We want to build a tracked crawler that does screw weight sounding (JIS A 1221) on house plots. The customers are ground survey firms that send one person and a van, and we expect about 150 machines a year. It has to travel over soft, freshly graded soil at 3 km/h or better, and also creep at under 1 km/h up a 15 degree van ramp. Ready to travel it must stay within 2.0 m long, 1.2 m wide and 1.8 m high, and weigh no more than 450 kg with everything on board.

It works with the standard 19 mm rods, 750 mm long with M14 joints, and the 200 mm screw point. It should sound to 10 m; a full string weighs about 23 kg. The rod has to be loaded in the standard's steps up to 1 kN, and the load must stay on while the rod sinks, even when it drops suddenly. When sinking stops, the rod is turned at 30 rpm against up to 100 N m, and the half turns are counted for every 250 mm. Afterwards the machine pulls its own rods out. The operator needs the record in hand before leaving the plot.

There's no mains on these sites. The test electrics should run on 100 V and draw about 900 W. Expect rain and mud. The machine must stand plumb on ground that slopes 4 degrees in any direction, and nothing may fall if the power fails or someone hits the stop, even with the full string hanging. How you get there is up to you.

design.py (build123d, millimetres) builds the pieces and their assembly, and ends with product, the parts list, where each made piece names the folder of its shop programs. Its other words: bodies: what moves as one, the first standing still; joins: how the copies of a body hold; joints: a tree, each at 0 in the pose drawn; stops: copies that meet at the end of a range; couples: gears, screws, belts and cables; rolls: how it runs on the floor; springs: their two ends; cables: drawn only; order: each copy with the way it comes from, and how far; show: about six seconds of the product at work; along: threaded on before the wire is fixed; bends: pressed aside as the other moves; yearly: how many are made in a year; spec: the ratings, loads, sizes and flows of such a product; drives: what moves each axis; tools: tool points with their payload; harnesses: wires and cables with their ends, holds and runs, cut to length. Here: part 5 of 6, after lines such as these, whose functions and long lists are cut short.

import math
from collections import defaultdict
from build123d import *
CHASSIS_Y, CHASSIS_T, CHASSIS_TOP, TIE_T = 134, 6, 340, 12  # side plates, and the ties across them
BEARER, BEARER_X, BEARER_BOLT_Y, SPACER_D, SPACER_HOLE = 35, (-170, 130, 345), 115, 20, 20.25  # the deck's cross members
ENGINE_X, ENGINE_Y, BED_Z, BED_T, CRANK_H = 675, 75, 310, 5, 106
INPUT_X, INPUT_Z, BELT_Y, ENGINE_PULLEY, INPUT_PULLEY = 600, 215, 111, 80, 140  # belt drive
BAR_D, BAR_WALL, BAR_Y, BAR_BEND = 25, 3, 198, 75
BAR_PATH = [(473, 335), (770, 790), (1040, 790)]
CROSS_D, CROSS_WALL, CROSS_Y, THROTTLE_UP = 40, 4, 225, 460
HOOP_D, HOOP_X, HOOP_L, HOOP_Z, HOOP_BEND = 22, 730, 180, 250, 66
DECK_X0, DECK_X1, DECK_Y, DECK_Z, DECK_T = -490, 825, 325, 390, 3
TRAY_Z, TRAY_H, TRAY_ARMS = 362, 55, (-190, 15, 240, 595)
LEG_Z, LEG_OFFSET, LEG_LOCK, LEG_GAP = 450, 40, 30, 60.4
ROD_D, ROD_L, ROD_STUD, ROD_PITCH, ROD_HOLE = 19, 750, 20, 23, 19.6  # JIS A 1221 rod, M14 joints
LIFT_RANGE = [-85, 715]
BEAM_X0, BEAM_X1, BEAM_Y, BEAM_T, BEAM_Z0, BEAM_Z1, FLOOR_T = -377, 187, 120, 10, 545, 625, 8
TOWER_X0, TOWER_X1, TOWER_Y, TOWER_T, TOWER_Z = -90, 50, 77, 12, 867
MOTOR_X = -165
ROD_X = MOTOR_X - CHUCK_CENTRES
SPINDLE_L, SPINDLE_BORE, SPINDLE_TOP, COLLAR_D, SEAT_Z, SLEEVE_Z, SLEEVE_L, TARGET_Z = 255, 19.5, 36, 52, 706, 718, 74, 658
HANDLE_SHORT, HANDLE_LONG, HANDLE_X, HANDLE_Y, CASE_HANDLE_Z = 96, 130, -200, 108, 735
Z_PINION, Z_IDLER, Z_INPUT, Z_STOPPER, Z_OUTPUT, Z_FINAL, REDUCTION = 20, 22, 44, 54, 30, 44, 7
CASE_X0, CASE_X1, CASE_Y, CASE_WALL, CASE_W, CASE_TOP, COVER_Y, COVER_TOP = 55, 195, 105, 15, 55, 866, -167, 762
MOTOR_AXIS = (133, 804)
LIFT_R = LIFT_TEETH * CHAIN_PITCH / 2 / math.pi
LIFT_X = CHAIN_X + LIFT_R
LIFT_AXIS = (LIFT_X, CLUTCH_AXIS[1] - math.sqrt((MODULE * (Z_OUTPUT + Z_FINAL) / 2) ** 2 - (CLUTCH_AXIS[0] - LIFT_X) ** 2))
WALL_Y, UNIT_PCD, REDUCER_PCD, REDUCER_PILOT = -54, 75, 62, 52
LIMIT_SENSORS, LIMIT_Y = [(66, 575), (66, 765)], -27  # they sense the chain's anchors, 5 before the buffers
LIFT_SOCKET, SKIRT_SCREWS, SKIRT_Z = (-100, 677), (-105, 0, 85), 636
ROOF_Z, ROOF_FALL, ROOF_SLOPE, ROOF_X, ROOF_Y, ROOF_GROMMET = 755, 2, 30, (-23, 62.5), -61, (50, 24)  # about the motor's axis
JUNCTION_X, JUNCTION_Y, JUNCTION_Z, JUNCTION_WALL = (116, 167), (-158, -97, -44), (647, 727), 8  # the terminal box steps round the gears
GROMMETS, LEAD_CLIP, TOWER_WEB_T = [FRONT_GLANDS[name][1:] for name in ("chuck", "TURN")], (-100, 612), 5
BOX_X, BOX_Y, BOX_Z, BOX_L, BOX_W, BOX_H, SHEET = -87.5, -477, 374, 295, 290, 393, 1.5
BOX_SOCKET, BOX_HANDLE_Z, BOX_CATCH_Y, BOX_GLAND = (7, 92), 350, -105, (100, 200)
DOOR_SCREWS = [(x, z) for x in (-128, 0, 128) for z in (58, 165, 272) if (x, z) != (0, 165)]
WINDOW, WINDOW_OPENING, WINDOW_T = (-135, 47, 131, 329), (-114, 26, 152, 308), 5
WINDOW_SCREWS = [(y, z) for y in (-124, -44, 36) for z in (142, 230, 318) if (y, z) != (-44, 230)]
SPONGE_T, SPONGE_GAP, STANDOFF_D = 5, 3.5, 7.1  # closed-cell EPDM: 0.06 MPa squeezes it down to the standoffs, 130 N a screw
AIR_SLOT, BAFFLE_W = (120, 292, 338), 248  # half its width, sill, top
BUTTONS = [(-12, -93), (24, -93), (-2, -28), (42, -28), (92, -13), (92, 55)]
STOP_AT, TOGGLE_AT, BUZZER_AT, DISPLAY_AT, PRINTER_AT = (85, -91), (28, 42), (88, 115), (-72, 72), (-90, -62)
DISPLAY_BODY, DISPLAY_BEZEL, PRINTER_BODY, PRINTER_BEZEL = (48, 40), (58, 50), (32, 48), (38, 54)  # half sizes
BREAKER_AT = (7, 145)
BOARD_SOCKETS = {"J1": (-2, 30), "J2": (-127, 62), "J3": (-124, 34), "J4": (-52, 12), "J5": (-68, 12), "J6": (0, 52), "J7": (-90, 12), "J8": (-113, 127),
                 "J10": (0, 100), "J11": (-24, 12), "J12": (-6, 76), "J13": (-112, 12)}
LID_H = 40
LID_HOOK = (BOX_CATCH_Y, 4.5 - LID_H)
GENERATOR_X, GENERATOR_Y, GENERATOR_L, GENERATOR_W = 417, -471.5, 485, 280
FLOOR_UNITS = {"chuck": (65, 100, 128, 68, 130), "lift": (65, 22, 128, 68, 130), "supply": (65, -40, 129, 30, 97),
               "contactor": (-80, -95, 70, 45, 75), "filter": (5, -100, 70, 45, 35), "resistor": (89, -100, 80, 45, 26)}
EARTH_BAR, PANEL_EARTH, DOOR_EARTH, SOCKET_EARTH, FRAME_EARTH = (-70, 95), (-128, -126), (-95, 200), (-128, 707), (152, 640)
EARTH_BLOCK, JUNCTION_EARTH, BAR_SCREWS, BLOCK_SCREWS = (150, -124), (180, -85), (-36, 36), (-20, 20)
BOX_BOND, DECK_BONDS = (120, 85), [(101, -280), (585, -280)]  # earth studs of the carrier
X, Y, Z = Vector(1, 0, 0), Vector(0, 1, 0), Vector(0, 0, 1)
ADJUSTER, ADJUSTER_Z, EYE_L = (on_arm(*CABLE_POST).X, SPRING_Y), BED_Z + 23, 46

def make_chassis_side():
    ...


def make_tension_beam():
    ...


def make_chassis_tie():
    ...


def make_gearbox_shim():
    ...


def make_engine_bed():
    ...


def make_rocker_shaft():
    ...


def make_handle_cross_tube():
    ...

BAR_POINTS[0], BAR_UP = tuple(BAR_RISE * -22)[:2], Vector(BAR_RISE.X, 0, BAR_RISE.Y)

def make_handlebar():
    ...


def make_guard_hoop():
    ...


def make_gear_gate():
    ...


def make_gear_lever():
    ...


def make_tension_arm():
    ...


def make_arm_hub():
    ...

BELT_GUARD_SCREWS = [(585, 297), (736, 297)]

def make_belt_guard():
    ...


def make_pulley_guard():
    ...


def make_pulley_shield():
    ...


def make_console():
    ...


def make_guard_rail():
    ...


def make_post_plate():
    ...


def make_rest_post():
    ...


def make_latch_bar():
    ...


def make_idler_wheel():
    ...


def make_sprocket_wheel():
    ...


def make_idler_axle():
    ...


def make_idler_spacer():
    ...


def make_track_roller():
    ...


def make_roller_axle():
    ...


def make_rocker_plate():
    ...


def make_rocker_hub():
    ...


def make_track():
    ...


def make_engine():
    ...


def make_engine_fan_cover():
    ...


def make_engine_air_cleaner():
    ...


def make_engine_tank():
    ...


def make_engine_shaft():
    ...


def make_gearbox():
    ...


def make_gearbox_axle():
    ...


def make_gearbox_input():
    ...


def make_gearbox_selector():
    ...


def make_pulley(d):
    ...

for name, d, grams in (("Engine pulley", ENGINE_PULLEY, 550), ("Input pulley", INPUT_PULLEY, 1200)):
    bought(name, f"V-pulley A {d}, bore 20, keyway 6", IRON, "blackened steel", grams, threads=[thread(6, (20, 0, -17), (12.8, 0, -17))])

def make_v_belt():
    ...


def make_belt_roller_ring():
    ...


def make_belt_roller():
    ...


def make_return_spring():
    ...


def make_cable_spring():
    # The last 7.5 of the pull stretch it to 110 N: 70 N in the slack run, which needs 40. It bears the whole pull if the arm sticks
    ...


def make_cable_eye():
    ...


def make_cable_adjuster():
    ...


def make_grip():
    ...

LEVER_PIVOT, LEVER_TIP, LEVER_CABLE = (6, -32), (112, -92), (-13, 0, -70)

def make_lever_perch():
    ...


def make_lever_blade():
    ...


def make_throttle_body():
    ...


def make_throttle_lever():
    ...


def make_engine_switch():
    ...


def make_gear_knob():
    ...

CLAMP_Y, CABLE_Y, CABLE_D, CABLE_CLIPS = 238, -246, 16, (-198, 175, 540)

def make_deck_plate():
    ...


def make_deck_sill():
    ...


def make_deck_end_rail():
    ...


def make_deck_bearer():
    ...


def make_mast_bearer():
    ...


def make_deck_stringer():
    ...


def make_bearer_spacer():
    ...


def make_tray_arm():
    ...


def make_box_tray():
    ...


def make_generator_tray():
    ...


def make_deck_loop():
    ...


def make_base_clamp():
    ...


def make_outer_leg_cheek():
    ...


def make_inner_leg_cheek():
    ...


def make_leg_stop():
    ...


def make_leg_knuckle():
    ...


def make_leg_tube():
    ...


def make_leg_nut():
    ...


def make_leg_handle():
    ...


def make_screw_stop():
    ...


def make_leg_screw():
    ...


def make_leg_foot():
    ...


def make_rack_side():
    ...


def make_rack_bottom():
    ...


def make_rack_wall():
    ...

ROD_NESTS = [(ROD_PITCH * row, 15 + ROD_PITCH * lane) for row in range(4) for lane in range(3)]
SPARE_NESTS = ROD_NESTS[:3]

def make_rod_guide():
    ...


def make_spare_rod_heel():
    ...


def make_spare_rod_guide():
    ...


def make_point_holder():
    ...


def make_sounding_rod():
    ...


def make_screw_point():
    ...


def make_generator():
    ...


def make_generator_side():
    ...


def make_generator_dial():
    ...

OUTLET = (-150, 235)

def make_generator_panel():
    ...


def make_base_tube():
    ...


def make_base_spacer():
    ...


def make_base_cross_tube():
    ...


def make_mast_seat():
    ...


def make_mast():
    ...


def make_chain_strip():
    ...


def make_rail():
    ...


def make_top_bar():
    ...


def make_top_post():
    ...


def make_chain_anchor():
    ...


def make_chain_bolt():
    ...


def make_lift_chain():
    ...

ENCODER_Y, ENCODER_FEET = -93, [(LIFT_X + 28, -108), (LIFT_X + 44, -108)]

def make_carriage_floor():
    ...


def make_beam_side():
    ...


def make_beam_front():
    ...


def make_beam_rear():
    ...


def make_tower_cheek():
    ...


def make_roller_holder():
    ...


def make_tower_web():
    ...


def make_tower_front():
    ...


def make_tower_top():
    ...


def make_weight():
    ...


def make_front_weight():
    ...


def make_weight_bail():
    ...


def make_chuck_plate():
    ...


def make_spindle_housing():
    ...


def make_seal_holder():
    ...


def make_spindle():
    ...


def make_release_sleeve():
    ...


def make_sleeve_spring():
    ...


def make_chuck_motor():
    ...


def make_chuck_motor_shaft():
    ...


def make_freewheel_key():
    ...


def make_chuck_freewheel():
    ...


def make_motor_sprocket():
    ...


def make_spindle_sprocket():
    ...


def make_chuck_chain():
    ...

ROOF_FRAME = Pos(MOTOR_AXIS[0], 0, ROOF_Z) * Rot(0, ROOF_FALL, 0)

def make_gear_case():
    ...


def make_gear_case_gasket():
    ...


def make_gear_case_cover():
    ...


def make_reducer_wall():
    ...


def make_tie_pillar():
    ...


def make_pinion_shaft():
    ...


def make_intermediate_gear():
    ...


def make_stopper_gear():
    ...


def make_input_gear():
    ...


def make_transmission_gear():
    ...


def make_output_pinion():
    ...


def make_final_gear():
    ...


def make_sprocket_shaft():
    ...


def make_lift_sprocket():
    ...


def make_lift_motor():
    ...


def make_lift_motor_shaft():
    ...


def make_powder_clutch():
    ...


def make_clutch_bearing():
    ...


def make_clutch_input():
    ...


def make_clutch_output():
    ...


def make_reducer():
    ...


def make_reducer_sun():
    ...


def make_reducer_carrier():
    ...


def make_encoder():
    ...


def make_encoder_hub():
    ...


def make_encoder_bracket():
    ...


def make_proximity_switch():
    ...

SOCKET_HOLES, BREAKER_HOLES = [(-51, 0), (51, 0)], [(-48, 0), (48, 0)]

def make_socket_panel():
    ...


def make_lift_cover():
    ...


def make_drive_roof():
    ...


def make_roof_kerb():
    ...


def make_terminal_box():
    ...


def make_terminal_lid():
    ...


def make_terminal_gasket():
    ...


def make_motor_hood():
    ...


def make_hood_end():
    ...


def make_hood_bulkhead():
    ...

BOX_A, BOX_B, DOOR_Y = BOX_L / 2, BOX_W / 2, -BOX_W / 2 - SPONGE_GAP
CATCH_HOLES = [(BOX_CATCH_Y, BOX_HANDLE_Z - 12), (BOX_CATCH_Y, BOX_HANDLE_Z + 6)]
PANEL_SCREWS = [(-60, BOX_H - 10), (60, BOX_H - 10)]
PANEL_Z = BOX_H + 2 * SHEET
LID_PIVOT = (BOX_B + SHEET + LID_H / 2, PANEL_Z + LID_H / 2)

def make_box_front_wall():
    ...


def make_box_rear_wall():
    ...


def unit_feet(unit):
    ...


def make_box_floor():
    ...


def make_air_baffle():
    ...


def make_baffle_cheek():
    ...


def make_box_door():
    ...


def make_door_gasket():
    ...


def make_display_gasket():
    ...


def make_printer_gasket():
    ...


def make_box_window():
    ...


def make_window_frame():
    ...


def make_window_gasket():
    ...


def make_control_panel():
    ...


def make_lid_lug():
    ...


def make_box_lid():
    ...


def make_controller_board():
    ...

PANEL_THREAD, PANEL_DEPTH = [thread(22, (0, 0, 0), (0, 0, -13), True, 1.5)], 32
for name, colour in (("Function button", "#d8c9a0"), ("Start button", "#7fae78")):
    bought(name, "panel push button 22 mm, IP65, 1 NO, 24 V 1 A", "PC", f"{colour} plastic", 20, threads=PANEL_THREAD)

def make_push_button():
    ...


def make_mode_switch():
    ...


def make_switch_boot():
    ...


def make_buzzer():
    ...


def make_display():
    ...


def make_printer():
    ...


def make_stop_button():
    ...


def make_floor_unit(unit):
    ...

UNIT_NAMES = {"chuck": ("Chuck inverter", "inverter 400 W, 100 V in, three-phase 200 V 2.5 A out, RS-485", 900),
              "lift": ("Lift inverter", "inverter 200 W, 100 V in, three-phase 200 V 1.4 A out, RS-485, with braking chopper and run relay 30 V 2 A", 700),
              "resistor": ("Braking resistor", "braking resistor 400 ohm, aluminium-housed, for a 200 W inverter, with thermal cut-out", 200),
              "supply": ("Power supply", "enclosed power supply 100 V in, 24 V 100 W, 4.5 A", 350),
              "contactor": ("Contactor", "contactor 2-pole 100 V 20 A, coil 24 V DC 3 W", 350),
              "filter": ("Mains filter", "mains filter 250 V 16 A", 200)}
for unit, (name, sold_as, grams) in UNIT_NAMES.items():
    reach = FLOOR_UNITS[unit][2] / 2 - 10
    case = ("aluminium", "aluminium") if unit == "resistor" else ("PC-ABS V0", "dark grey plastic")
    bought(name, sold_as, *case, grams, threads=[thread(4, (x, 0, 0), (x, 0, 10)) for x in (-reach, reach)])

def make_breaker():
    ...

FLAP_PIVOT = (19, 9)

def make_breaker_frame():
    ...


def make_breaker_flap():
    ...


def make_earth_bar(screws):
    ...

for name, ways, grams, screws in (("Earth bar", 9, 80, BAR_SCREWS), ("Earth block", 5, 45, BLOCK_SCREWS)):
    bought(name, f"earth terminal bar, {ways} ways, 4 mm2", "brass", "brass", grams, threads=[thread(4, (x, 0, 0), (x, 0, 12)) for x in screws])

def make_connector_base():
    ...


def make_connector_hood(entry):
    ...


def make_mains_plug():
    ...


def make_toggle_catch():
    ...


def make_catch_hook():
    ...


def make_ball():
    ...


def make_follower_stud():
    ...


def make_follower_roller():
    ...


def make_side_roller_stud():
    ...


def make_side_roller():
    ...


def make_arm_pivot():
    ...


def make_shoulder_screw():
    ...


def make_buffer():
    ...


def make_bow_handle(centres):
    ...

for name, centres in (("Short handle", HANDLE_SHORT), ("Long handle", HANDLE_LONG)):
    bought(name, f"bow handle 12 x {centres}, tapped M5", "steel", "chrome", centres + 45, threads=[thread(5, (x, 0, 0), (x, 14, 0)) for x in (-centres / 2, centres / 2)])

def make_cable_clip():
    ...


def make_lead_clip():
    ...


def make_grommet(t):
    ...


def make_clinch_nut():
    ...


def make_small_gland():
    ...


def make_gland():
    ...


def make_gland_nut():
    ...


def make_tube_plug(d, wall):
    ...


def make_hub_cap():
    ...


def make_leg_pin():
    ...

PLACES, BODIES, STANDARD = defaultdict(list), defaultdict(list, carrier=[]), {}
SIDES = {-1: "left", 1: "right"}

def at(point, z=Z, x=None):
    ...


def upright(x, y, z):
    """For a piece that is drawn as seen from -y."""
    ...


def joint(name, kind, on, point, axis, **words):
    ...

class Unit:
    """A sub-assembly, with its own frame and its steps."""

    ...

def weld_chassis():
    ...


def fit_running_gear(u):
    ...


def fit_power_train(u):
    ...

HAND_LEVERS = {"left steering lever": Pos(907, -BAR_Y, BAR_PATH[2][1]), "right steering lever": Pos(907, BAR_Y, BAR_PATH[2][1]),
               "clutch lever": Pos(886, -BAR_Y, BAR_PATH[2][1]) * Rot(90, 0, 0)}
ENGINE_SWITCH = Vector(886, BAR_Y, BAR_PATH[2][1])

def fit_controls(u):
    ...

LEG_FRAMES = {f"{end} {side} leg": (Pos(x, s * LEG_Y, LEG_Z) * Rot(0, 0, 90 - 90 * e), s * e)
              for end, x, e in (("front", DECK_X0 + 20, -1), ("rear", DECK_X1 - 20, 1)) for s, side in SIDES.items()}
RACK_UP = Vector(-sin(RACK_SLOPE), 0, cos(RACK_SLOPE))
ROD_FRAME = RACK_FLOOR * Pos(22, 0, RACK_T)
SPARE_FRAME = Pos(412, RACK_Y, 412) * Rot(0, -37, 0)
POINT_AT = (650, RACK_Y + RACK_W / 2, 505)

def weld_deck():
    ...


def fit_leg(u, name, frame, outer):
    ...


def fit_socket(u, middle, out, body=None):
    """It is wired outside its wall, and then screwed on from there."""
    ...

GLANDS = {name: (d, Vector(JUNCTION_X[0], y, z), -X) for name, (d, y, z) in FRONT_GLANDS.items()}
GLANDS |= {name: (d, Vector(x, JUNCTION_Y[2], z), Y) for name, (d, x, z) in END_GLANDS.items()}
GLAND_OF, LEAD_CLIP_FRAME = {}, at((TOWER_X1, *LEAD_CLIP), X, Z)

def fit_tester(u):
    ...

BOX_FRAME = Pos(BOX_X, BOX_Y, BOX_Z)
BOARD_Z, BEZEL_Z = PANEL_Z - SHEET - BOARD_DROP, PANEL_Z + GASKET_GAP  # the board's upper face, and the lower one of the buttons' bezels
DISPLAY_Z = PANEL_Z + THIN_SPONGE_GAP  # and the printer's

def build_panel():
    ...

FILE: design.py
def build_box():
    u = Unit("control box", frame=BOX_FRAME)
    front = u.put("Box front wall", Pos())
    sill = Vector(0, SHEET - BOX_B, AIR_SLOT[1])
    baffle = u.put("Air baffle", Pos(sill), Y * 30, weld=front)  # tight TIG seams along the sill and round the cheeks
    for s in SIDES:
        u.put("Baffle cheek", at(sill + X * (s * BAFFLE_W / 2 - SHEET * (s < 0)), X), Y * 30, weld=[front, baffle])
    floor = u.put("Box floor", Pos(), Z * -20, weld=front)
    rear = u.put("Box rear wall", Pos(), (X + Y) * 30, weld=[floor, front])
    u.step([u.copy("Door standoff", upright(x, SHEET - BOX_B, z), press=front) for x, z in DOOR_SCREWS], Y * 10)
    u.step([u.copy("Window standoff", at((BOX_A, y, z), -X), press=rear) for y, z in WINDOW_SCREWS], X * 15)
    u.earth_stud(rear, SHEET, (BOX_A, *BOX_BOND), X)
    pane = BOX_A - SHEET - SPONGE_GAP - WINDOW_T
    u.put("Window gasket", at((BOX_A - SHEET - SPONGE_T, 0, 0), X), [X * -10, Z * 280])
    u.put("Box window", at((pane, 0, 0), X), [X * -8, Z * 280])
    u.put("Window frame", at((pane - 2, 0, 0), X), Z * 280)
    u.screws("Button screw", 4, 10, [(pane - 2, y, z) for y, z in WINDOW_SCREWS], -X)
    for unit, (x, y, *_) in FLOOR_UNITS.items():
        u.put(UNIT_NAMES[unit][0], Pos(x, y, 2), Z * 420)
        u.screws("Button screw", 4, 10, [(x, y, 0) for x, y in unit_feet(unit)], -Z)
    u.put("Earth bar", Pos(*EARTH_BAR, 2), Z * 420)
    u.screws("Button screw", 4, 10, [(EARTH_BAR[0] + x, EARTH_BAR[1], 0) for x in BAR_SCREWS], -Z)
    u.step([u.copy("Box foot", Pos(x, y, 0), glue=floor, rests="Box tray-1") for x in (-103, 103) for y in (-124, 124)], Z * -20)
    fit_socket(u, (-BOX_A, *BOX_SOCKET), -X)
    u.nuts(4, [(SHEET - BOX_A, BOX_SOCKET[0] + y, BOX_SOCKET[1]) for y, _ in SOCKET_HOLES], X)
    window = at((-BOX_A, *BREAKER_AT), -X, -Y)
    u.put("Breaker", window * Pos(0, 0, -SHEET), [X * 20, Z * 300])
    flap = joint("breaker flap", "hinge", "carrier", u.point(*(window * Pos(0, *FLAP_PIVOT)).position), Y, range=[0, 100], holds_by="hand")
    u.step([u.copy("Breaker frame", window), u.copy("Breaker flap", window, flap)], X * -20)
    u.screws("Button screw", 4, 16, [(window * Pos(x, y, 5)).position for x, y in BREAKER_HOLES], -X)
    GLAND_OF["mains"] = u.put("Gland", at((BOX_A, *BOX_GLAND), X), X * 15)
    u.put("Gland nut", at((BOX_A - SHEET, *BOX_GLAND), -X), X * -15)
    for s in SIDES:
        u.handle("Long handle", HANDLE_LONG, (s * BOX_A, 0, BOX_HANDLE_Z), Y, X * s, SHEET, 12)
        u.put("Toggle catch", at((s * BOX_A, *CATCH_HOLES[0]), X * s, Z), X * s * 20)
        u.screws("Button screw", 4, 10, [(s * (BOX_A - SHEET), y, z) for y, z in CATCH_HOLES], X * -s)
    u.fit(build_panel(), Z * 60)
    for s in SIDES:
        u.screws("Tapping screw", 4.2, 9.5, [(s * (BOX_A + SHEET), y, z) for y, z in PANEL_SCREWS], X * s)
    lid = Unit("lid with its pins", joint("lid", "slide", "carrier", u.point(0, *LID_PIVOT), Z, range=[0, 30], loose=True), BOX_FRAME)
    lid.put("Box lid", hanging := Pos(0, *LID_PIVOT) * Rot(90, 0, 0) * Pos(0, -LID_PIVOT[0], LID_H / 2))
    for s in SIDES:
        hook = hanging * at((s * (BOX_A + SHEET - 0.5), *LID_HOOK), X * s, Z)
        lid.put("Catch hook", hook, X * s * 10)
        lid.screws("Button screw", 4, 8, [hook.position - X * s * SHEET], X * -s)
        lid.screws("Cap screw", 5, 10, [(s * (BOX_A + SHEET - 0.5), *LID_PIVOT)], X * s)
        lid.nuts(5, [(s * (BOX_A - 0.5), *LID_PIVOT)], X * -s)
    u.fit(lid, Z * 30)
    u.put("Door gasket", upright(0, -BOX_B, 0), Y * -10, glue=front)
    door = Unit("door", frame=BOX_FRAME)
    door.earth_stud(door.put("Box door", upright(0, DOOR_Y, 0)), 2, (DOOR_EARTH[0], DOOR_Y, DOOR_EARTH[1]), Y)
    u.fit(door, Y * -20)
    u.screws("Button screw", 4, 8, [(x, DOOR_Y - 2, z) for x, z in DOOR_SCREWS], -Y)
    return u


GENERATOR_FRAME = Pos(GENERATOR_X, GENERATOR_Y, TRAY_Z + 2)
PLUG_FRAME = GENERATOR_FRAME * at((OUTLET[0], GENERATOR_W / 2 + 19, OUTLET[1]), Y, -X)
BOX_HOOD = BOX_FRAME * at((-BOX_A - 26, *BOX_SOCKET), -X)
CHASSIS_BOND = Vector(BELT_GUARD_SCREWS[0][0], -CHASSIS_Y - CHASSIS_T, BELT_GUARD_SCREWS[0][1])
LIFT_HOOD = at((CASE_X1 + SHEET + 26, *LIFT_SOCKET), X)


def build_machine():
    u = weld_chassis()
    fit_power_train(u)
    fit_running_gear(u)
    u.fit(weld_deck(), [Z * 50, X * -1100])
    for k, x in enumerate(BEARER_X, 1):
        u.screws("Bolt", 12, 55, u.washers(12, [(x, s * BEARER_BOLT_Y, DECK_Z) for s in SIDES], Z), Z, glue=f"Chassis tie-{k}")
    u.screws("Button screw", 6, 8, [CHASSIS_BOND - Y], -Y)  # over the terminal of the deck's earth wire, on a masked spot
    fit_controls(u)
    for name, (frame, outer) in LEG_FRAMES.items():
        fit_leg(u, name, frame, outer)
    fit_tester(u)
    u.step([u.copy("Cable clip", Pos(x, CABLE_Y - 20, DECK_Z)) for x in CABLE_CLIPS], Z * 30)
    u.screws("Button screw", 6, 16, [(x, CABLE_Y - 20, DECK_Z + 2) for x in CABLE_CLIPS], Z)
    u.nuts(6, [(x, CABLE_Y - 20, DECK_Z - DECK_T) for x in CABLE_CLIPS], -Z, [Z * -50, Y * -500])
    spot = (LEG_FRAMES["rear left leg"][0] * Pos(LEG_LOCK, -LEG_GAP / 2 - 6, 0)).position
    u.put("Cable clip", at(spot, -Y, -Z), Y * -20)
    u.screws("Button screw", 6, 8, [spot - Y * 2], -Y)
    u.fit(build_box(), Z * 120)
    u.step([u.copy("Generator", GENERATOR_FRAME, rests="Generator tray-1"), u.copy("Generator panel", GENERATOR_FRAME),
            u.copy("Generator dial", GENERATOR_FRAME * upright(15, 2 - GENERATOR_W / 2, 110)),
            *[u.copy("Generator side", GENERATOR_FRAME * Rot(0, 0, turn)) for turn in (0, 180)]], Z * 120)
    u.put("Mains plug", PLUG_FRAME, Y * 25, press="Generator panel-1")  # the outlet's contact springs hold it
    u.put("Top entry hood", LIFT_HOOD, X * 20, "lift")
    u.put("Side entry hood", BOX_HOOD, X * -20)
    sag = (ROD_HOLE - ROD_D) / 2
    u.step([u.copy("Sounding rod", ROD_FRAME * Pos(x - sag, y, 0), rests=["Rack bottom-1", "Rod guide-1", "Rod guide-2"]) for x, y in ROD_NESTS[:11]], RACK_UP * 460)
    for k, (x, y) in enumerate(SPARE_NESTS):  # these stick in the rack's short front pocket
        place = SPARE_FRAME * Pos(x - sag, y, 0)
        way = place.z_axis.direction
        u.put("Sounding rod", place, way * 270, joint(f"spare rod {k + 1}", "slide", "carrier", place.position, way, range=[0, 270], loose=True))
    u.put("Screw point", Pos(POINT_AT) * Pos(0, 0, 6), Z * 250)
    return u


MACHINE = build_machine()


def copies(name, piece=None):
    piece = piece or STANDARD[name]()
    return [place * piece for place in PLACES[name]]


#
# Rails: 100 V AC, 15 A, from the generator through the earth leakage breaker and the filter, to the power supply and the contactor
#        24 V, 4.5 A, from the power supply to the board (3.15 A fuse); 5 V, 0.5 A, from the board's converter
#        SAFE24: 24 V behind the stop button. It feeds the contactor's coil and the brake, so a stop cuts both inverters and sets the brake
#        RUN24: SAFE24 behind the lift inverter's relay (J13), which is shut only while it drives the motor: a trip sets the brake without the processor
# Chuck motor, 2.5 A, and lift motor, 1.4 A: an inverter each, commanded over RS-485, through the carriage cable
# The sinking carriage gives back 200 W at most, for 4 s a rod; the lift inverter's chopper and its 400 ohm resistor take 360 W at 380 V
# Powder clutch, 1 A: Q1, pulsed. Its shunt lies inside the freewheel loop, and is read at 1 mA, or 3 N, a count. The current for each
#        load step is found with a load cell under the rod, and kept in the memory
# Brake, 0.8 A: Q2. Clutch and brake through J3 and the carriage cable. Contactor coil: Q3, J5
# Depth encoder: J2. Turn counter, upper and lower limit: J8. All through the carriage cable. Stop button: J4. Printer: J7
# Display: J10. Buttons, mode switch and buzzer: J11 and J12
# In the carriage cable the motor cores and the signal cores each have a screen, earthed at both ends; 0 V is earthed at the supply
# Earth: box, panel, door, socket panel, terminal box and carriage frame; from the box to the deck, and on to chassis and handlebars
# The engine has its own magneto, which the switch on the right handlebar earths

HARNESSES = []
EARTH = {"PE": "green-yellow"}
PHASES = {motor: {f"{motor}_{phase}": colour for phase, colour in zip("UVW", ("red", "white", "black"))} for motor in ("CHUCK", "LIFT")}
BRAKE, CLUTCH_COIL = {"RUN24": "orange", "BRAKE": "grey"}, {"CLUTCH_FEED": "brown", "CLUTCH": "violet"}
DC = {"+24V": "brown", "GND": "blue"}
DEPTH = DC | {"ENC_A": "black", "ENC_B": "white"}
SWITCHES = {name: DC | {name: "black"} for name in ("TURN", "UPPER", "LOWER")}
SCREEN = {"PE": "green"}
# One pin list for both connectors and the cable between them: first pin, nets, amps. The earth has the leading contact
CIRCUITS = {"chuck": (1, PHASES["CHUCK"], 2.5), "lift": (4, PHASES["LIFT"], 1.4), "brake": (7, BRAKE, 0.8), "TURN": (9, SWITCHES["TURN"], 0.02),
            "UPPER": (12, SWITCHES["UPPER"], 0.02), "clutch": (15, CLUTCH_COIL, 1), "LOWER": (17, SWITCHES["LOWER"], 0.02), "screen": (20, SCREEN, 0),
            "encoder": (21, DEPTH, 0.05), "earth": ("PE", EARTH, 0)}


def pins(first, nets):
    return [first] if first == "PE" else [str(first + k) for k in range(len(nets))]


def contact(pin):
    """Its place on a connector's insert, which has three rows of eight."""
    row, column = (1, -0.9) if pin == "PE" else divmod(int(pin) - 1, 8)
    return Vector(0, 7.5 * (column - 3.5), 9 * (1 - row))


def mains(stage):
    return {f"L{stage}": "black", f"N{stage}": "white"}

class Harness(Unit):
    """Ends, holds, runs and wires, in a frame of their own."""

    def __init__(self, name, after, frame=Location()):
        super().__init__(name, frame=frame)
        self.words = {"name": name, "after": after, "ends": {}, "holds": {}, "runs": [], "wires": [], "cables": []}
        HARNESSES.append(self.words)

    def end(self, name, on, by, point, out, row=None, **words):
        self.words["ends"][name] = {"on": on, "by": by, "at": list(self.point(*point)), "out": list(self.way(out)), **({"row": list(self.way(row))} if row else {}), **words}

    def plug(self, *refs):
        self.words["ends"] |= {ref: {"board": "Controller board-1", "ref": ref} for ref in refs}

    def hold(self, name, point, along, **words):
        self.words["holds"][name] = {"at": list(self.point(*point)), "along": list(self.way(along)), **words}

    def run(self, *via, **words):
        self.words["runs"].append({"via": [list(self.point(*v)) if isinstance(v, tuple) else v for v in via], **words})

    def wires(self, nets, start, end, size, amps, first=1, last=1):
        """first, last: the pin of the first wire at each end."""
        self.words["wires"] += [[net, f"{start}.{a}", f"{end}.{b}", f"{size} {colour}", amps] for (net, colour), a, b in zip(nets.items(), pins(first, nets), pins(last, nets))]

    def cable(self, kind, d, start, end, *circuits, last=1):
        """circuits: first pin, nets, amps. last: the first pin at the far end, or None if the cable is wired pin to pin."""
        cores = [[net, a, b, colour, amps] for first, nets, amps in circuits for (net, colour), a, b in zip(nets.items(), pins(first, nets), pins(last or first, nets))]
        self.words["cables"].append({"kind": kind, "d": d, "from": start, "to": end, "cores": cores})

    def strip(self, point, along, **words):
        self.words["ends"]["strip"] = {"by": "strip", "at": list(self.point(*point)), "along": list(along), **words}

    def circuit(self, name, end, size, pin=1):
        first, nets, amps = CIRCUITS[name]
        self.wires(nets, "socket", end, size, amps, first, pin)

    def terminals(self, name, unit, x, y=0, pitch=9):
        """A row of screw terminals on top of a unit in the box."""
        ux, uy, _, _, height = FLOOR_UNITS[unit]
        self.end(name, UNIT_NAMES[unit][0] + "-1", "ferrule", (ux + x, uy + y, height + 2), Z, Y, pitch=pitch)

    def breaker(self, y):
        self.end("breaker", "Breaker-1", "ferrule", (SHEET + 70 - BOX_A, BREAKER_AT[0] + y, BREAKER_AT[1]), X, Z, pitch=18)

    def earth(self, name, x):
        self.end(name, "Earth bar-1", "ferrule", (EARTH_BAR[0] + x, EARTH_BAR[1], 14), Z, X, pitch=7)

    def block_earth(self, x):
        self.end("earth", "Earth block-1", "screw", (EARTH_BLOCK[0] + x, EARTH_BLOCK[1], JUNCTION_Z[0] + JUNCTION_WALL + 12), Z, X, pitch=7)

    def entry(self, name, *way):
        """A sheathed cable from a unit, through its gland in the terminal box, to where its sheath ends."""
        _, seat, out = GLANDS[name]
        self.hold("gland", seat + out * 6, -out, by=GLAND_OF[name])
        self.strip(seat - out * 14, -out, body="lift")
        self.run("unit", *way, "gland", 20, "strip")

    def socket(self, base, middle, out, circuits):
        places = {pin: middle + contact(pin) for name in circuits for pin in pins(*CIRCUITS[name][:2])}
        self.end("socket", base, "screw", sum(places.values(), Vector()) / len(places), out, Y, pins={pin: list(self.point(*p)) for pin, p in places.items()})

    def box_socket(self, *circuits):
        self.socket("Connector base-2", Vector(6 - BOX_A, *BOX_SOCKET), X, circuits)

    def lift_socket(self, *circuits):
        self.socket("Connector base-1", Vector(CASE_X1 + SHEET - 6, *LIFT_SOCKET), -X, circuits)


def wire_power():
    h = Harness("Mains lead", "Gland nut-1", BOX_FRAME)
    h.end("plug", "Generator panel-1", "mould", (BOX_FRAME.inverse() * PLUG_FRAME * Pos(32, 0, 13)).position, -X, drawn="Mains plug-1", after="Mains plug-1")
    h.hold("gland", (BOX_A + 8, *BOX_GLAND), -X, by=GLAND_OF["mains"])
    h.strip((BOX_A - 30, *BOX_GLAND), -X)
    h.breaker(28)
    h.earth("earth", 21)
    h.run("plug", 200, "gland", 38, "strip")
    h.run("strip", 220, "breaker")
    h.run("strip", 370, (-40, 115, 190), "earth")
    h.cable("3x2.5 cable", 9, "plug", "strip", (1, mains(0) | EARTH, 12))
    h.wires(mains(0), "strip", "breaker", "2.5 mm2", 12)
    h.wires(EARTH, "strip", "earth", "2.5 mm2", 0, first=3)

    h = Harness("Filter feed", "Breaker-1", BOX_FRAME)
    h.breaker(-28)
    h.terminals("filter", "filter", 20, pitch=18)
    h.run("breaker", 220, (-20, -60, 150), (25, -100, 110), "filter")
    h.wires(mains(1), "breaker", "filter", "2.5 mm2", 12)

    h = Harness("Filtered mains", "Earth bar-1", BOX_FRAME)
    h.terminals("filter", "filter", -20)
    h.terminals("contactor", "contactor", 22, pitch=14)
    h.terminals("supply", "supply", -35)
    h.hold("fork", (-15, -100, 95), Z)
    h.run("filter", 55, "fork", 55, "contactor")
    h.run("fork", 90, "supply")
    h.wires(mains(2), "filter", "contactor", "2.5 mm2", 11)
    h.wires(mains(2), "filter", "supply", "2.5 mm2", 1, first=3)

    h = Harness("Inverter feed", "Earth bar-1", BOX_FRAME)
    h.terminals("contactor", "contactor", -18, pitch=14)
    for unit in ("lift", "chuck"):
        h.terminals(unit, unit, -25, -10)
    h.run("contactor", 300, (-80, -80, 170), (-10, -25, 200), "lift", 110, "chuck")
    h.wires(mains(3), "contactor", "lift", "2.5 mm2", 11)
    h.wires(mains(3), "lift", "chuck", "2.5 mm2", 7)

    for k, (unit, y, length) in enumerate((("chuck", 25, 180), ("lift", 25, 190), ("supply", 0, 230))):
        h = Harness(f"{UNIT_NAMES[unit][0]} earth", "Earth bar-1", BOX_FRAME)
        h.earth("earth", 14 - 7 * k)
        h.terminals("unit", unit, -56, y)
        h.run("earth", length, "unit")
        h.wires(EARTH, "earth", "unit", "2.5 mm2", 0)

    for name, sheet, x, stud, out, mount, lengths in (("panel", "Control panel-1", -14, (*PANEL_EARTH, PANEL_Z - SHEET), -Z, (-40, 240), (330, 290)),
                                                      ("door", "Box door-1", -7, (DOOR_EARTH[0], DOOR_Y, DOOR_EARTH[1]), Y, (-40, 210), (315, 230))):
        h = Harness(f"{name.title()} earth", "@panel", BOX_FRAME)
        h.earth("earth", x)
        h.end("stud", sheet, "ring M4", stud, X, out)
        h.hold("mount", (SHEET + 2.5 - BOX_A, *mount), -Y, by="tape", on="Box front wall-1")
        h.run("earth", lengths[0], (-90, 55, mount[1] - 25), "mount", lengths[1], "stud")
        h.wires(EARTH, "earth", "stud", "2.5 mm2", 0)

    h = Harness("Zero volt bond", "Earth bar-1", BOX_FRAME)
    h.earth("earth", 28)
    h.terminals("supply", "supply", 15)
    h.run("supply", 310, (0, -25, 150), (-30, 50, 100), "earth")
    h.wires({"GND>PE": "green-yellow"}, "supply", "earth", "1.5 mm2", 0)

    h = Harness("Braking leads", "Earth bar-1", BOX_FRAME)
    h.terminals("inverter", "lift", 15, -15)
    h.terminals("resistor", "resistor", 0, pitch=18)
    h.run("inverter", 230, (85, -50, 165), "resistor")
    h.wires({"DC_LINK": "red", "CHOPPER": "black"}, "inverter", "resistor", "0.75 mm2 silicone 600 V", 1)

    h = Harness("Motor outlets", "Connector base-2", BOX_FRAME)
    h.box_socket("chuck", "lift", "earth")
    h.hold("fork", (-85, 5, 95), X)
    h.earth("earth", -21)
    h.run("socket", 58, "fork", 130, "earth")
    h.circuit("earth", "earth", "1.5 mm2")
    for unit, length in (("lift", 125), ("chuck", 160)):
        h.terminals(unit, unit, -56, -10)
        h.run("fork", length, unit, cover="braid")
        h.circuit(unit, unit, "0.75 mm2")


def wire_controller():
    h = Harness("Signal loom", "@panel", BOX_FRAME)
    h.box_socket("brake", "clutch", "encoder", *SWITCHES)
    h.plug("J2", "J3", "J8")
    for name, y, z in (("lower mount", 80, 175), ("upper mount", 80, 255)):
        h.hold(name, (SHEET + 5 - BOX_A, y, z), Z, by="tape", on="Box front wall-1")
    h.run("socket", 135, "lower mount", 81, "upper mount", cover="spiral")
    for ref, length in (("J2", 110), ("J3", 120), ("J8", 130)):
        h.run("upper mount", length, ref)
    for name, ref, size, pin in (("clutch", "J3", "AWG20", 1), ("brake", "J3", "AWG20", 3), ("encoder", "J2", "AWG22", 1)):
        h.circuit(name, ref, size, pin)
    for k, name in enumerate(SWITCHES):
        h.circuit(name, "J8", "AWG22", 1 + 3 * k)

    h = Harness("Screen bond", "Connector base-2", BOX_FRAME)
    h.box_socket("screen")
    h.earth("earth", -28)
    h.run("socket", 145, "earth")
    h.circuit("screen", "earth", "0.75 mm2")

    for name, ref, length, unit, x, nets, size, amps in (("Board supply", "J1", 310, "supply", 45, {"VIN": "brown", "GND": "blue"}, "AWG18", 2.5),
                                                         ("Contactor coil", "J5", 350, "contactor", -30, {"SAFE24": "orange", "COIL": "grey"}, "AWG24", 0.13)):
        h = Harness(name, "@panel", BOX_FRAME)
        h.plug(ref)
        h.terminals("unit", unit, x)
        h.run(ref, length, "unit", cover="twisted")
        h.wires(nets, ref, "unit", size, amps)

    h, bus = Harness("Inverter bus", "@panel", BOX_FRAME), {"BUS_A": "white", "BUS_B": "green", "GND": "blue"}
    h.plug("J6")
    for unit in ("lift", "chuck"):
        h.terminals(unit, unit, 50, -15, pitch=5)
    h.run("J6", 285, "lift", 110, "chuck", cover="twisted")
    h.wires(bus, "J6", "lift", "AWG24", 0.05)
    h.wires(bus, "lift", "chuck", "AWG24", 0.05)

    h = Harness("Brake interlock", "@panel", BOX_FRAME)
    h.plug("J13")
    h.terminals("relay", "lift", 50, 15, pitch=5)
    h.run("J13", 360, "relay", cover="twisted")
    h.wires({"SAFE24": "orange"}, "J13", "relay", "AWG24", 0.8)
    h.wires({"RUN24": "yellow"}, "J13", "relay", "AWG24", 0.8, 3, 2)

    h = Harness("Stop lead", "Controller board-1", BOX_FRAME)
    h.plug("J4")
    h.end("button", "Stop button-1", "ferrule", (*STOP_AT, BEZEL_Z - 45), -Z, X, pitch=8)
    h.run("J4", 225, "button")
    h.wires({"+24V": "brown", "SAFE24": "orange"}, "J4", "button", "AWG22", 1)

    h = Harness("Printer lead", "Controller board-1", BOX_FRAME)
    h.plug("J7")
    h.end("printer", "Printer-1", "JST XH 5", (*PRINTER_AT, DISPLAY_Z - 45), -Z, X)
    h.run("J7", 125, "printer")
    h.wires(DC | {"+5V": "red", "PRINT_TX": "white", "PRINT_BUSY": "yellow"}, "J7", "printer", "AWG22", 0.5)

    h = Harness("Display lead", "Controller board-1", BOX_FRAME)
    h.plug("J10")
    h.end("display", "Display-1", "lead", (DISPLAY_AT[0] + DISPLAY_BODY[0], BOARD_SOCKETS["J10"][1], DISPLAY_Z - 12), X, Y, pitch=2)
    h.run("J10", 105, (28, 100, BOARD_Z - 5), "display")
    h.wires({"GND": "blue", "+5V": "red", "SCL": "white", "SDA": "yellow"}, "J10", "display", "AWG26", 0.06)

    keys = [(f"{'Function' if k < 4 else 'Start'} button-{k % 4 + 1}", (*p, BEZEL_Z - PANEL_DEPTH), f"KEY{k + 1}") for k, p in enumerate(BUTTONS)]
    keys += [("Mode switch-1", (*TOGGLE_AT, PANEL_Z - SHEET - 20), "KEY7"), ("Buzzer-1", (*BUZZER_AT, BEZEL_Z - PANEL_DEPTH), "SOUND")]
    for name, ref, fork, along, units, lengths in (("Function keys", "J11", (0, -25, 315), -Y, keys[:4], (62, 100, 100, 55, 70)),
                                                   ("Start keys", "J12", (35, 70, 315), X, keys[4:], (62, 125, 85, 70, 95))):
        h = Harness(name, "Controller board-1", BOX_FRAME)
        h.plug(ref)
        h.hold("fork", fork, along)
        h.run(ref, lengths[0], "fork", cover="spiral")
        for k, (copy, point, net) in enumerate(units):
            h.end(net, copy, "solder", point, -Z, X, pitch=8)
            h.run("fork", lengths[k + 1], net, cover="twisted")
            h.wires({net: "white", "GND": "blue"}, ref, net, "AWG24", 0.02, 1 + 2 * k)


def wire_carriage():
    # Each core is long enough to be screwed into the socket while that is held outside the panel
    wall = "@rear wall and terminal box"
    h = Harness("Lift motor cable", wall)
    h.lift_socket("lift", "brake")
    h.block_earth(14)
    x, y, _ = (ROOF_FRAME * Pos(*ROOF_GROMMET)).position
    h.end("unit", "Lift motor-1", "lead", (x, y, MOTOR_AXIS[1] - 36), -Z)
    h.entry("lift", 105)
    h.run("strip", 115, "socket")
    h.run("strip", 90, "earth")
    h.cable("6x0.75 rubber cable", 8, "unit", "strip", (1, PHASES["LIFT"] | EARTH | BRAKE, 1.4))
    h.circuit("lift", "strip", "0.75 mm2")
    h.circuit("brake", "strip", "0.75 mm2", 5)
    h.wires(EARTH, "earth", "strip", "0.75 mm2", 0, last=4)

    h = Harness("Chuck motor cable", wall)
    h.lift_socket("chuck")
    h.block_earth(-14)
    h.end("unit", "Chuck motor-1", "lead", (MOTOR_X + 54, -102, BEAM_Z1 + 100), X)
    h.hold("grommet", (TOWER_X1 - TOWER_WEB_T / 2, *GROMMETS[0]), X, by="Plate grommet-1")
    h.entry("chuck", 170, "grommet", 63)
    h.run("strip", 115, "socket")
    h.run("strip", 50, "earth")
    h.cable("4x0.75 rubber cable", 8, "unit", "strip", (1, PHASES["CHUCK"] | EARTH, 2.5))
    h.circuit("chuck", "strip", "0.75 mm2")
    h.wires(EARTH, "earth", "strip", "0.75 mm2", 0, last=4)

    for name, circuit, copy, point, out, way, tail, core, d in (
            ("Clutch", "clutch", "Powder clutch-1", (178, 38, 670), -Y, [79], 85, 0.5, 5),
            ("Turn counter", "TURN", "Proximity switch-1", (ROD_X, -60, TARGET_Z), -Y, [85, "front mount", 121, "rear mount", 105, "tower mount", 165, (TOWER_X1, *GROMMETS[1])], 110, 0.25, 4),
            ("Encoder", "encoder", "Encoder-1", (LIFT_X - 14, ENCODER_Y - 16, LIFT_AXIS[1] + 14), Z - X, [66], 120, 0.25, 4),
            ("Lower limit", "LOWER", "Proximity switch-2", (LIMIT_SENSORS[0][0], LIMIT_Y - 40, LIMIT_SENSORS[0][1]), -Y, [65, "clip", 115], 115, 0.25, 4),
            ("Upper limit", "UPPER", "Proximity switch-3", (LIMIT_SENSORS[1][0], LIMIT_Y - 40, LIMIT_SENSORS[1][1]), -Y, [120], 120, 0.25, 4)):
        h, (_, nets, amps) = Harness(name + " cable", wall), CIRCUITS[circuit]
        h.lift_socket(circuit)
        h.end("unit", copy, "lead", point, out.normalized())
        if circuit == "TURN":
            for mount, x in (("rear mount", -115), ("front mount", -235)):
                h.hold(mount, (x, -88, BEAM_Z1 + 2.2), X, by="tape", on="Chuck plate-1")
            h.hold("tower mount", (-45, -TOWER_Y - TOWER_T - 2.2, GROMMETS[1][1]), X, by="tape", on="Tower cheek-1")
        if circuit == "LOWER":
            h.hold("clip", (LEAD_CLIP_FRAME * Pos(0, 8, 3.5)).position, Z, by="Lead clip-1")
        h.entry(circuit, *way)
        h.run("strip", tail, "socket")
        h.cable(f"{len(nets)}x{core} cable", d, "unit", "strip", (1, nets, amps))
        h.circuit(circuit, "strip", f"{core} mm2")

    h = Harness("Carriage earth", wall)
    h.lift_socket("earth", "screen")
    h.block_earth(3.5)
    h.run("socket", 95, "earth")
    h.circuit("earth", "earth", "1.5 mm2", 2)
    h.circuit("screen", "earth", "0.75 mm2")

    h = Harness("Socket panel earth", wall)
    h.block_earth(-7)
    h.end("ring", "Socket panel-1", "ring M4", (CASE_X1, *SOCKET_EARTH), Y, -X)
    h.run("earth", 80, "ring")
    h.wires(EARTH, "earth", "ring", "1.5 mm2", 0)

    h = Harness("Carriage cable", "Side entry hood-1")  # 25 contacts with the earth
    h.end("box", "Connector base-2", "heavy-duty 25", (BOX_HOOD * Pos(78, 0, 32)).position, Y, drawn="Side entry hood-1", amps=10)
    h.end("lift", "Connector base-1", "heavy-duty 25", (LIFT_HOOD * Pos(0, 0, 90)).position, X, drawn="Top entry hood-1", amps=10)
    for k, clip in enumerate(PLACES["Cable clip"], 1):
        along = clip.x_axis.direction * (1 if k <= len(CABLE_CLIPS) else -1)
        h.hold(f"clip {k}", (clip * Pos(0, 20, CABLE_D / 2 + 2.5)).position, along, by=f"Cable clip-{k}")
    h.run("box", 225, (-280, -300, 440), "clip 1", 376, "clip 2", 368, "clip 3")
    h.run("clip 3", 425, (640, -265, 405), (705, -325, 400), (790, -350, 360), "clip 4")
    # The loop is as long as the lift's whole stroke needs
    h.run("clip 4", 1220, (890, -345, 660), (810, -300, 870), (610, -195, 930), (440, -125, 840), (385, -103, 715), "lift")
    h.cable("25x0.75 screened robot cable", CABLE_D, "box", "lift", *CIRCUITS.values(), last=None)


def wire_bonds():
    h = Harness("Frame earth", "@reducer and wall")
    h.end("box", "Terminal box-1", "ring M4", (*JUNCTION_EARTH, JUNCTION_Z[0]), Y, -Z, after="@rear wall and terminal box")
    h.end("frame", "Reducer wall-1", "ring M4", (FRAME_EARTH[0], WALL_Y, FRAME_EARTH[1]), (X - Z).normalized(), -Y)
    h.run("box", 45, "frame")
    h.wires(EARTH, "box", "frame", "1.5 mm2", 0)

    h = Harness("Deck earth", "@control box")
    h.end("box", "Box rear wall-1", "ring M4", (BOX_FRAME * Pos(BOX_A, *BOX_BOND)).position, Y, X)
    h.end("deck", "Deck plate-1", "ring M4", (*DECK_BONDS[0], DECK_Z), -Y, Z)
    h.run("box", 130, "deck")
    h.wires(EARTH, "box", "deck", "2.5 mm2", 0)

    h = Harness("Chassis earth", "@deck")
    h.end("deck", "Deck plate-1", "ring M4", (*DECK_BONDS[1], DECK_Z - DECK_T), Y, -Z)
    h.end("chassis", "Chassis side-1", "ring M6", CHASSIS_BOND, Z, -Y)
    h.run("deck", 170, "chassis")
    h.wires(EARTH, "deck", "chassis", "2.5 mm2", 0)


def wire_engine():
    h, foot = Harness("Engine stop lead", "Engine switch-1"), Vector(BAR_PATH[0][0], BAR_Y, BAR_PATH[0][1])
    h.end("switch", "Engine switch-1", "lead", ENGINE_SWITCH + (-9, 0, -17), -X)
    h.end("magneto", "Engine-1", "lead", (ENGINE_X - 45, ENGINE_Y - 7, BED_Z + 170), Y)
    for name, s in (("upper tie", 438), ("lower tie", 308)):
        h.hold(name, foot + BAR_UP * s + Y.cross(BAR_UP) * (BAR_D / 2 + 2.7), -BAR_UP, tie="Handlebar-2")
    h.run("switch", 185, "upper tie", 131, "lower tie", 195, "magneto")
    h.cable("2x0.5 cable", 5, "switch", "magneto", (1, {"KILL": "black", "ENGINE_EARTH": "green"}, 0.5))


wire_engine()
wire_power()
wire_controller()
wire_carriage()
wire_bonds()


CLUTCH_WAY = [([780, -95, 750], [-0.5, 0.7, -0.5]), ([770, 100, 650], [0, 0.3, -1]), ([*ADJUSTER, ADJUSTER_Z + 10], [0, 0, -1])]


def bowden(name, way_points, end):
    """A control cable from a hand lever to what it pulls."""
    start = [name, list((HAND_LEVERS[name] * Pos(LEVER_CABLE)).position), [-1, 0, 0]]
    return {"d": 6, "finish": "black rubber", "through": [start, *[["carrier", p, way] for p, way in way_points], end]}


def front_legs(seconds, value, *parts):
    return {"move": {f"front {side} leg{part}": value for side in SIDES.values() for part in parts}, "seconds": seconds}


STOPPER_PER_MM = math.degrees(1 / LIFT_R) * Z_FINAL / Z_OUTPUT * REDUCTION
HOISTED = LIFT_RANGE[1] * STOPPER_PER_MM * Z_INPUT / Z_PINION
SUNK = HOISTED + 1.5 * (LIFT_RANGE[1] - LIFT_RANGE[0]) * STOPPER_PER_MM


if __name__ == "__main__":
    assembly = Compound(children=[
        *copies("Chassis side", make_chassis_side()),  # Chassis side
        *copies("Tension beam", make_tension_beam()),  # Tension beam
        *copies("Chassis tie", make_chassis_tie()),  # Chassis tie
        *copies("Gearbox shim", make_gearbox_shim()),  # Gearbox shim
        *copies("Engine bed", make_engine_bed()),  # Engine bed
        *copies("Rocker shaft", make_rocker_shaft()),  # Rocker shaft
        *copies("Handle cross tube", make_handle_cross_tube()),  # Handle cross tube
        *copies("Handlebar", make_handlebar()),  # Handlebar
        *copies("Guard hoop", make_guard_hoop()),  # Guard hoop
        *copies("Gear gate", make_gear_gate()),  # Gear gate
        *copies("Gear lever", make_gear_lever()),  # Gear lever
        *copies("Tension arm", make_tension_arm()),  # Tension arm
        *copies("Arm hub", make_arm_hub()),  # Arm hub
        *copies("Belt guard", make_belt_guard()),  # Belt guard
        *copies("Pulley guard", make_pulley_guard()),  # Pulley guard
        *copies("Pulley shield", make_pulley_shield()),  # Pulley shield
        *copies("Console", make_console()),  # Console
        *copies("Guard rail", make_guard_rail()),  # Guard rail
        *copies("Post plate", make_post_plate()),  # Post plate
        *copies("Rest post", make_rest_post()),  # Rest post
        *copies("Latch bar", make_latch_bar()),  # Latch bar
        *copies("Idler wheel", make_idler_wheel()),  # Idler wheel
        *copies("Sprocket wheel", make_sprocket_wheel()),  # Sprocket wheel
        *copies("Idler axle", make_idler_axle()),  # Idler axle
        *copies("Idler spacer", make_idler_spacer()),  # Idler spacer
        *copies("Track roller", make_track_roller()),  # Track roller
        *copies("Roller axle", make_roller_axle()),  # Roller axle
        *copies("Rocker plate", make_rocker_plate()),  # Rocker plate
        *copies("Rocker hub", make_rocker_hub()),  # Rocker hub
        *copies("Track", make_track()),  # Track
        *copies("Engine", make_engine()),  # Engine
        *copies("Engine fan cover", make_engine_fan_cover()),  # Engine fan cover
        *copies("Engine air cleaner", make_engine_air_cleaner()),  # Engine air cleaner
        *copies("Engine tank", make_engine_tank()),  # Engine tank
        *copies("Engine shaft", make_engine_shaft()),  # Engine shaft
        *copies("Gearbox", make_gearbox()),  # Gearbox
        *copies("Gearbox axle", make_gearbox_axle()),  # Gearbox axle
        *copies("Gearbox input", make_gearbox_input()),  # Gearbox input
        *copies("Gearbox selector", make_gearbox_selector()),  # Gearbox selector
        *copies("Engine pulley", make_pulley(ENGINE_PULLEY)),  # Engine pulley
        *copies("Input pulley", make_pulley(INPUT_PULLEY)),  # Input pulley
        *copies("V-belt", make_v_belt()),  # V-belt
        *copies("Belt roller ring", make_belt_roller_ring()),  # Belt roller ring
        *copies("Belt roller", make_belt_roller()),  # Belt roller
        *copies("Return spring", make_return_spring()),  # Return spring
        *copies("Cable spring", make_cable_spring()),  # Cable spring
        *copies("Cable eye", make_cable_eye()),  # Cable eye
        *copies("Cable adjuster", make_cable_adjuster()),  # Cable adjuster
        *copies("Grip", make_grip()),  # Grip
        *copies("Lever perch", make_lever_perch()),  # Lever perch
        *copies("Lever blade", make_lever_blade()),  # Lever blade
        *copies("Throttle body", make_throttle_body()),  # Throttle body
        *copies("Throttle lever", make_throttle_lever()),  # Throttle lever
        *copies("Engine switch", make_engine_switch()),  # Engine switch
        *copies("Gear knob", make_gear_knob()),  # Gear knob
        *copies("Deck plate", make_deck_plate()),  # Deck plate
        *copies("Deck sill", make_deck_sill()),  # Deck sill
        *copies("Deck end rail", make_deck_end_rail()),  # Deck end rail
        *copies("Deck bearer", make_deck_bearer()),  # Deck bearer
        *copies("Mast bearer", make_mast_bearer()),  # Mast bearer
        *copies("Deck stringer", make_deck_stringer()),  # Deck stringer
        *copies("Bearer spacer", make_bearer_spacer()),  # Bearer spacer
        *copies("Tray arm", make_tray_arm()),  # Tray arm
        *copies("Box tray", make_box_tray()),  # Box tray
        *copies("Generator tray", make_generator_tray()),  # Generator tray
        *copies("Deck loop", make_deck_loop()),  # Deck loop
        *copies("Base clamp", make_base_clamp()),  # Base clamp
        *copies("Outer leg cheek", make_outer_leg_cheek()),  # Outer leg cheek
        *copies("Inner leg cheek", make_inner_leg_cheek()),  # Inner leg cheek
        *copies("Leg stop", make_leg_stop()),  # Leg stop
        *copies("Leg knuckle", make_leg_knuckle()),  # Leg knuckle
        *copies("Leg tube", make_leg_tube()),  # Leg tube
        *copies("Leg nut", make_leg_nut()),  # Leg nut
        *copies("Leg handle", make_leg_handle()),  # Leg handle
        *copies("Screw stop", make_screw_stop()),  # Screw stop
        *copies("Leg screw", make_leg_screw()),  # Leg screw
        *copies("Leg foot", make_leg_foot()),  # Leg foot
        *copies("Rack side", make_rack_side()),  # Rack side
        *copies("Rack bottom", make_rack_bottom()),  # Rack bottom
        *copies("Rack wall", make_rack_wall()),  # Rack wall
        *copies("Rod guide", make_rod_guide()),  # Rod guide
        *copies("Spare rod heel", make_spare_rod_heel()),  # Spare rod heel
        *copies("Spare rod guide", make_spare_rod_guide()),  # Spare rod guide
        *copies("Point holder", make_point_holder()),  # Point holder
        *copies("Sounding rod", make_sounding_rod()),  # Sounding rod
        *copies("Screw point", make_screw_point()),  # Screw point
        *copies("Generator", make_generator()),  # Generator
        *copies("Generator side", make_generator_side()),  # Generator side
        *copies("Generator dial", make_generator_dial()),  # Generator dial
        *copies("Generator panel", make_generator_panel()),  # Generator panel
        *copies("Base tube", make_base_tube()),  # Base tube
        *copies("Base spacer", make_base_spacer()),  # Base spacer
        *copies("Base cross tube", make_base_cross_tube()),  # Base cross tube
        *copies("Mast seat", make_mast_seat()),  # Mast seat
        *copies("Mast", make_mast()),  # Mast
        *copies("Chain strip", make_chain_strip()),  # Chain strip
        *copies("Rail", make_rail()),  # Rail
        *copies("Top bar", make_top_bar()),  # Top bar
        *copies("Top post", make_top_post()),  # Top post
        *copies("Chain anchor", make_chain_anchor()),  # Chain anchor
        *copies("Chain bolt", make_chain_bolt()),  # Chain bolt
        *copies("Lift chain", make_lift_chain()),  # Lift chain
        *copies("Carriage floor", make_carriage_floor()),  # Carriage floor
        *copies("Beam side", make_beam_side()),  # Beam side
        *copies("Beam front", make_beam_front()),  # Beam front
        *copies("Beam rear", make_beam_rear()),  # Beam rear
        *copies("Tower cheek", make_tower_cheek()),  # Tower cheek
        *copies("Roller holder", make_roller_holder()),  # Roller holder
        *copies("Tower web", make_tower_web()),  # Tower web
        *copies("Tower front", make_tower_front()),  # Tower front
        *copies("Tower top", make_tower_top()),  # Tower top
        *copies("Weight", make_weight()),  # Weight
        *copies("Front weight", make_front_weight()),  # Front weight
        *copies("Weight bail", make_weight_bail()),  # Weight bail
        *copies("Chuck plate", make_chuck_plate()),  # Chuck plate
        *copies("Spindle housing", make_spindle_housing()),  # Spindle housing
        *copies("Seal holder", make_seal_holder()),  # Seal holder
        *copies("Spindle", make_spindle()),  # Spindle
        *copies("Release sleeve", make_release_sleeve()),  # Release sleeve
        *copies("Sleeve spring", make_sleeve_spring()),  # Sleeve spring
        *copies("Chuck motor", make_chuck_motor()),  # Chuck motor
        *copies("Chuck motor shaft", make_chuck_motor_shaft()),  # Chuck motor shaft
        *copies("Freewheel key", make_freewheel_key()),  # Freewheel key
        *copies("Chuck freewheel", make_chuck_freewheel()),  # Chuck freewheel
        *copies("Motor sprocket", make_motor_sprocket()),  # Motor sprocket
        *copies("Spindle sprocket", make_spindle_sprocket()),  # Spindle sprocket
        *copies("Chuck chain", make_chuck_chain()),  # Chuck chain
        *copies("Gear case", make_gear_case()),  # Gear case
        *copies("Gear case gasket", make_gear_case_gasket()),  # Gear case gasket
        *copies("Gear case cover", make_gear_case_cover()),  # Gear case cover
        *copies("Reducer wall", make_reducer_wall()),  # Reducer wall
        *copies("Tie pillar", make_tie_pillar()),  # Tie pillar
        *copies("Pinion shaft", make_pinion_shaft()),  # Pinion shaft
        *copies("Intermediate gear", make_intermediate_gear()),  # Intermediate gear
        *copies("Stopper gear", make_stopper_gear()),  # Stopper gear
        *copies("Input gear", make_input_gear()),  # Input gear
        *copies("Transmission gear", make_transmission_gear()),  # Transmission gear
        *copies("Output pinion", make_output_pinion()),  # Output pinion
        *copies("Final gear", make_final_gear()),  # Final gear
        *copies("Sprocket shaft", make_sprocket_shaft()),  # Sprocket shaft
        *copies("Lift sprocket", make_lift_sprocket()),  # Lift sprocket
        *copies("Lift motor", make_lift_motor()),  # Lift motor
        *copies("Lift motor shaft", make_lift_motor_shaft()),  # Lift motor shaft
        *copies("Powder clutch", make_powder_clutch()),  # Powder clutch
        *copies("Clutch bearing", make_clutch_bearing()),  # Clutch bearing
        *copies("Clutch input", make_clutch_input()),  # Clutch input
        *copies("Clutch output", make_clutch_output()),  # Clutch output
        *copies("Reducer", make_reducer()),  # Reducer
        *copies("Reducer sun", make_reducer_sun()),  # Reducer sun
        *copies("Reducer carrier", make_reducer_carrier()),  # Reducer carrier
        *copies("Encoder", make_encoder()),  # Encoder
        *copies("Encoder hub", make_encoder_hub()),  # Encoder hub
        *copies("Encoder bracket", make_encoder_bracket()),  # Encoder bracket
        *copies("Proximity switch", make_proximity_switch()),  # Proximity switch
        *copies("Lift cover", make_lift_cover()),  # Lift cover
        *copies("Socket panel", make_socket_panel()),  # Socket panel
        *copies("Drive roof", make_drive_roof()),  # Drive roof
        *copies("Roof kerb", make_roof_kerb()),  # Roof kerb
        *copies("Terminal box", make_terminal_box()),  # Terminal box
        *copies("Terminal lid", make_terminal_lid()),  # Terminal lid
        *copies("Terminal gasket", make_terminal_gasket()),  # Terminal gasket
        *copies("Motor hood", make_motor_hood()),  # Motor hood
        *copies("Hood end", make_hood_end()),  # Hood end
        *copies("Hood bulkhead", make_hood_bulkhead()),  # Hood bulkhead
        *copies("Box front wall", make_box_front_wall()),  # Box front wall

        *copies("Box rear wall", make_box_rear_wall()),  # Box rear wall
        *copies("Box floor", make_box_floor()),  # Box floor
        *copies("Air baffle", make_air_baffle()),  # Air baffle
        *copies("Baffle cheek", make_baffle_cheek()),  # Baffle cheek
        *copies("Box door", make_box_door()),  # Box door
        *copies("Door gasket", make_door_gasket()),  # Door gasket
        *copies("Display gasket", make_display_gasket()),  # Display gasket
        *copies("Printer gasket", make_printer_gasket()),  # Printer gasket
        *copies("Box window", make_box_window()),  # Box window
        *copies("Window frame", make_window_frame()),  # Window frame
        *copies("Window gasket", make_window_gasket()),  # Window gasket
        *copies("Control panel", make_control_panel()),  # Control panel
        *copies("Lid lug", make_lid_lug()),  # Lid lug
        *copies("Box lid", make_box_lid()),  # Box lid
        *copies("Controller board", make_controller_board()),  # Controller board
        *copies("Function button", make_push_button()),  # Function button
        *copies("Start button", make_push_button()),  # Start button
        *copies("Mode switch", make_mode_switch()),  # Mode switch
        *copies("Switch boot", make_switch_boot()),  # Switch boot
        *copies("Buzzer", make_buzzer()),  # Buzzer
        *copies("Display", make_display()),  # Display
        *copies("Printer", make_printer()),  # Printer
        *copies("Stop button", make_stop_button()),  # Stop button
        *copies("Chuck inverter", make_floor_unit("chuck")),  # Chuck inverter
        *copies("Lift inverter", make_floor_unit("lift")),  # Lift inverter
        *copies("Power supply", make_floor_unit("supply")),  # Power supply
        *copies("Contactor", make_floor_unit("contactor")),  # Contactor
        *copies("Mains filter", make_floor_unit("filter")),  # Mains filter
        *copies("Braking resistor", make_floor_unit("resistor")),  # Braking resistor
        *copies("Breaker", make_breaker()),  # Breaker
        *copies("Breaker frame", make_breaker_frame()),  # Breaker frame
        *copies("Breaker flap", make_breaker_flap()),  # Breaker flap
        *copies("Earth bar", make_earth_bar(BAR_SCREWS)),  # Earth bar
        *copies("Earth block", make_earth_bar(BLOCK_SCREWS)),  # Earth block
        *copies("Connector base", make_connector_base()),  # Connector base
        *copies("Top entry hood", make_connector_hood("top")),  # Top entry hood
        *copies("Side entry hood", make_connector_hood("side")),  # Side entry hood
        *copies("Mains plug", make_mains_plug()),  # Mains plug
        *copies("Toggle catch", make_toggle_catch()),  # Toggle catch
        *copies("Catch hook", make_catch_hook()),  # Catch hook
        *copies("Ball", make_ball()),  # Ball
        *copies("Follower stud", make_follower_stud()),  # Follower stud
        *copies("Follower roller", make_follower_roller()),  # Follower roller
        *copies("Side roller stud", make_side_roller_stud()),  # Side roller stud
        *copies("Side roller", make_side_roller()),  # Side roller
        *copies("Arm pivot", make_arm_pivot()),  # Arm pivot
        *copies("Shoulder screw", make_shoulder_screw()),  # Shoulder screw
        *copies("Buffer", make_buffer()),  # Buffer
        *copies("Short handle", make_bow_handle(HANDLE_SHORT)),  # Short handle
        *copies("Long handle", make_bow_handle(HANDLE_LONG)),  # Long handle
        *copies("Cable clip", make_cable_clip()),  # Cable clip
        *copies("Grommet", make_grommet(SHEET)),  # Grommet
        *copies("Plate grommet", make_grommet(TOWER_WEB_T)),  # Plate grommet
        *copies("Lead clip", make_lead_clip()),  # Lead clip
        *copies("Small gland", make_small_gland()),  # Small gland
        *copies("Clinch nut", make_clinch_nut()),  # Clinch nut
        *copies("Gland", make_gland()),  # Gland
        *copies("Gland nut", make_gland_nut()),  # Gland nut
        *copies("Tube plug", make_tube_plug(HOOP_D, 2.5)),  # Tube plug
        *copies("Cross tube plug", make_tube_plug(CROSS_D, CROSS_WALL)),  # Cross tube plug
        *copies("Hub cap", make_hub_cap()),  # Hub cap
        *copies("Leg pin", make_leg_pin()),  # Leg pin
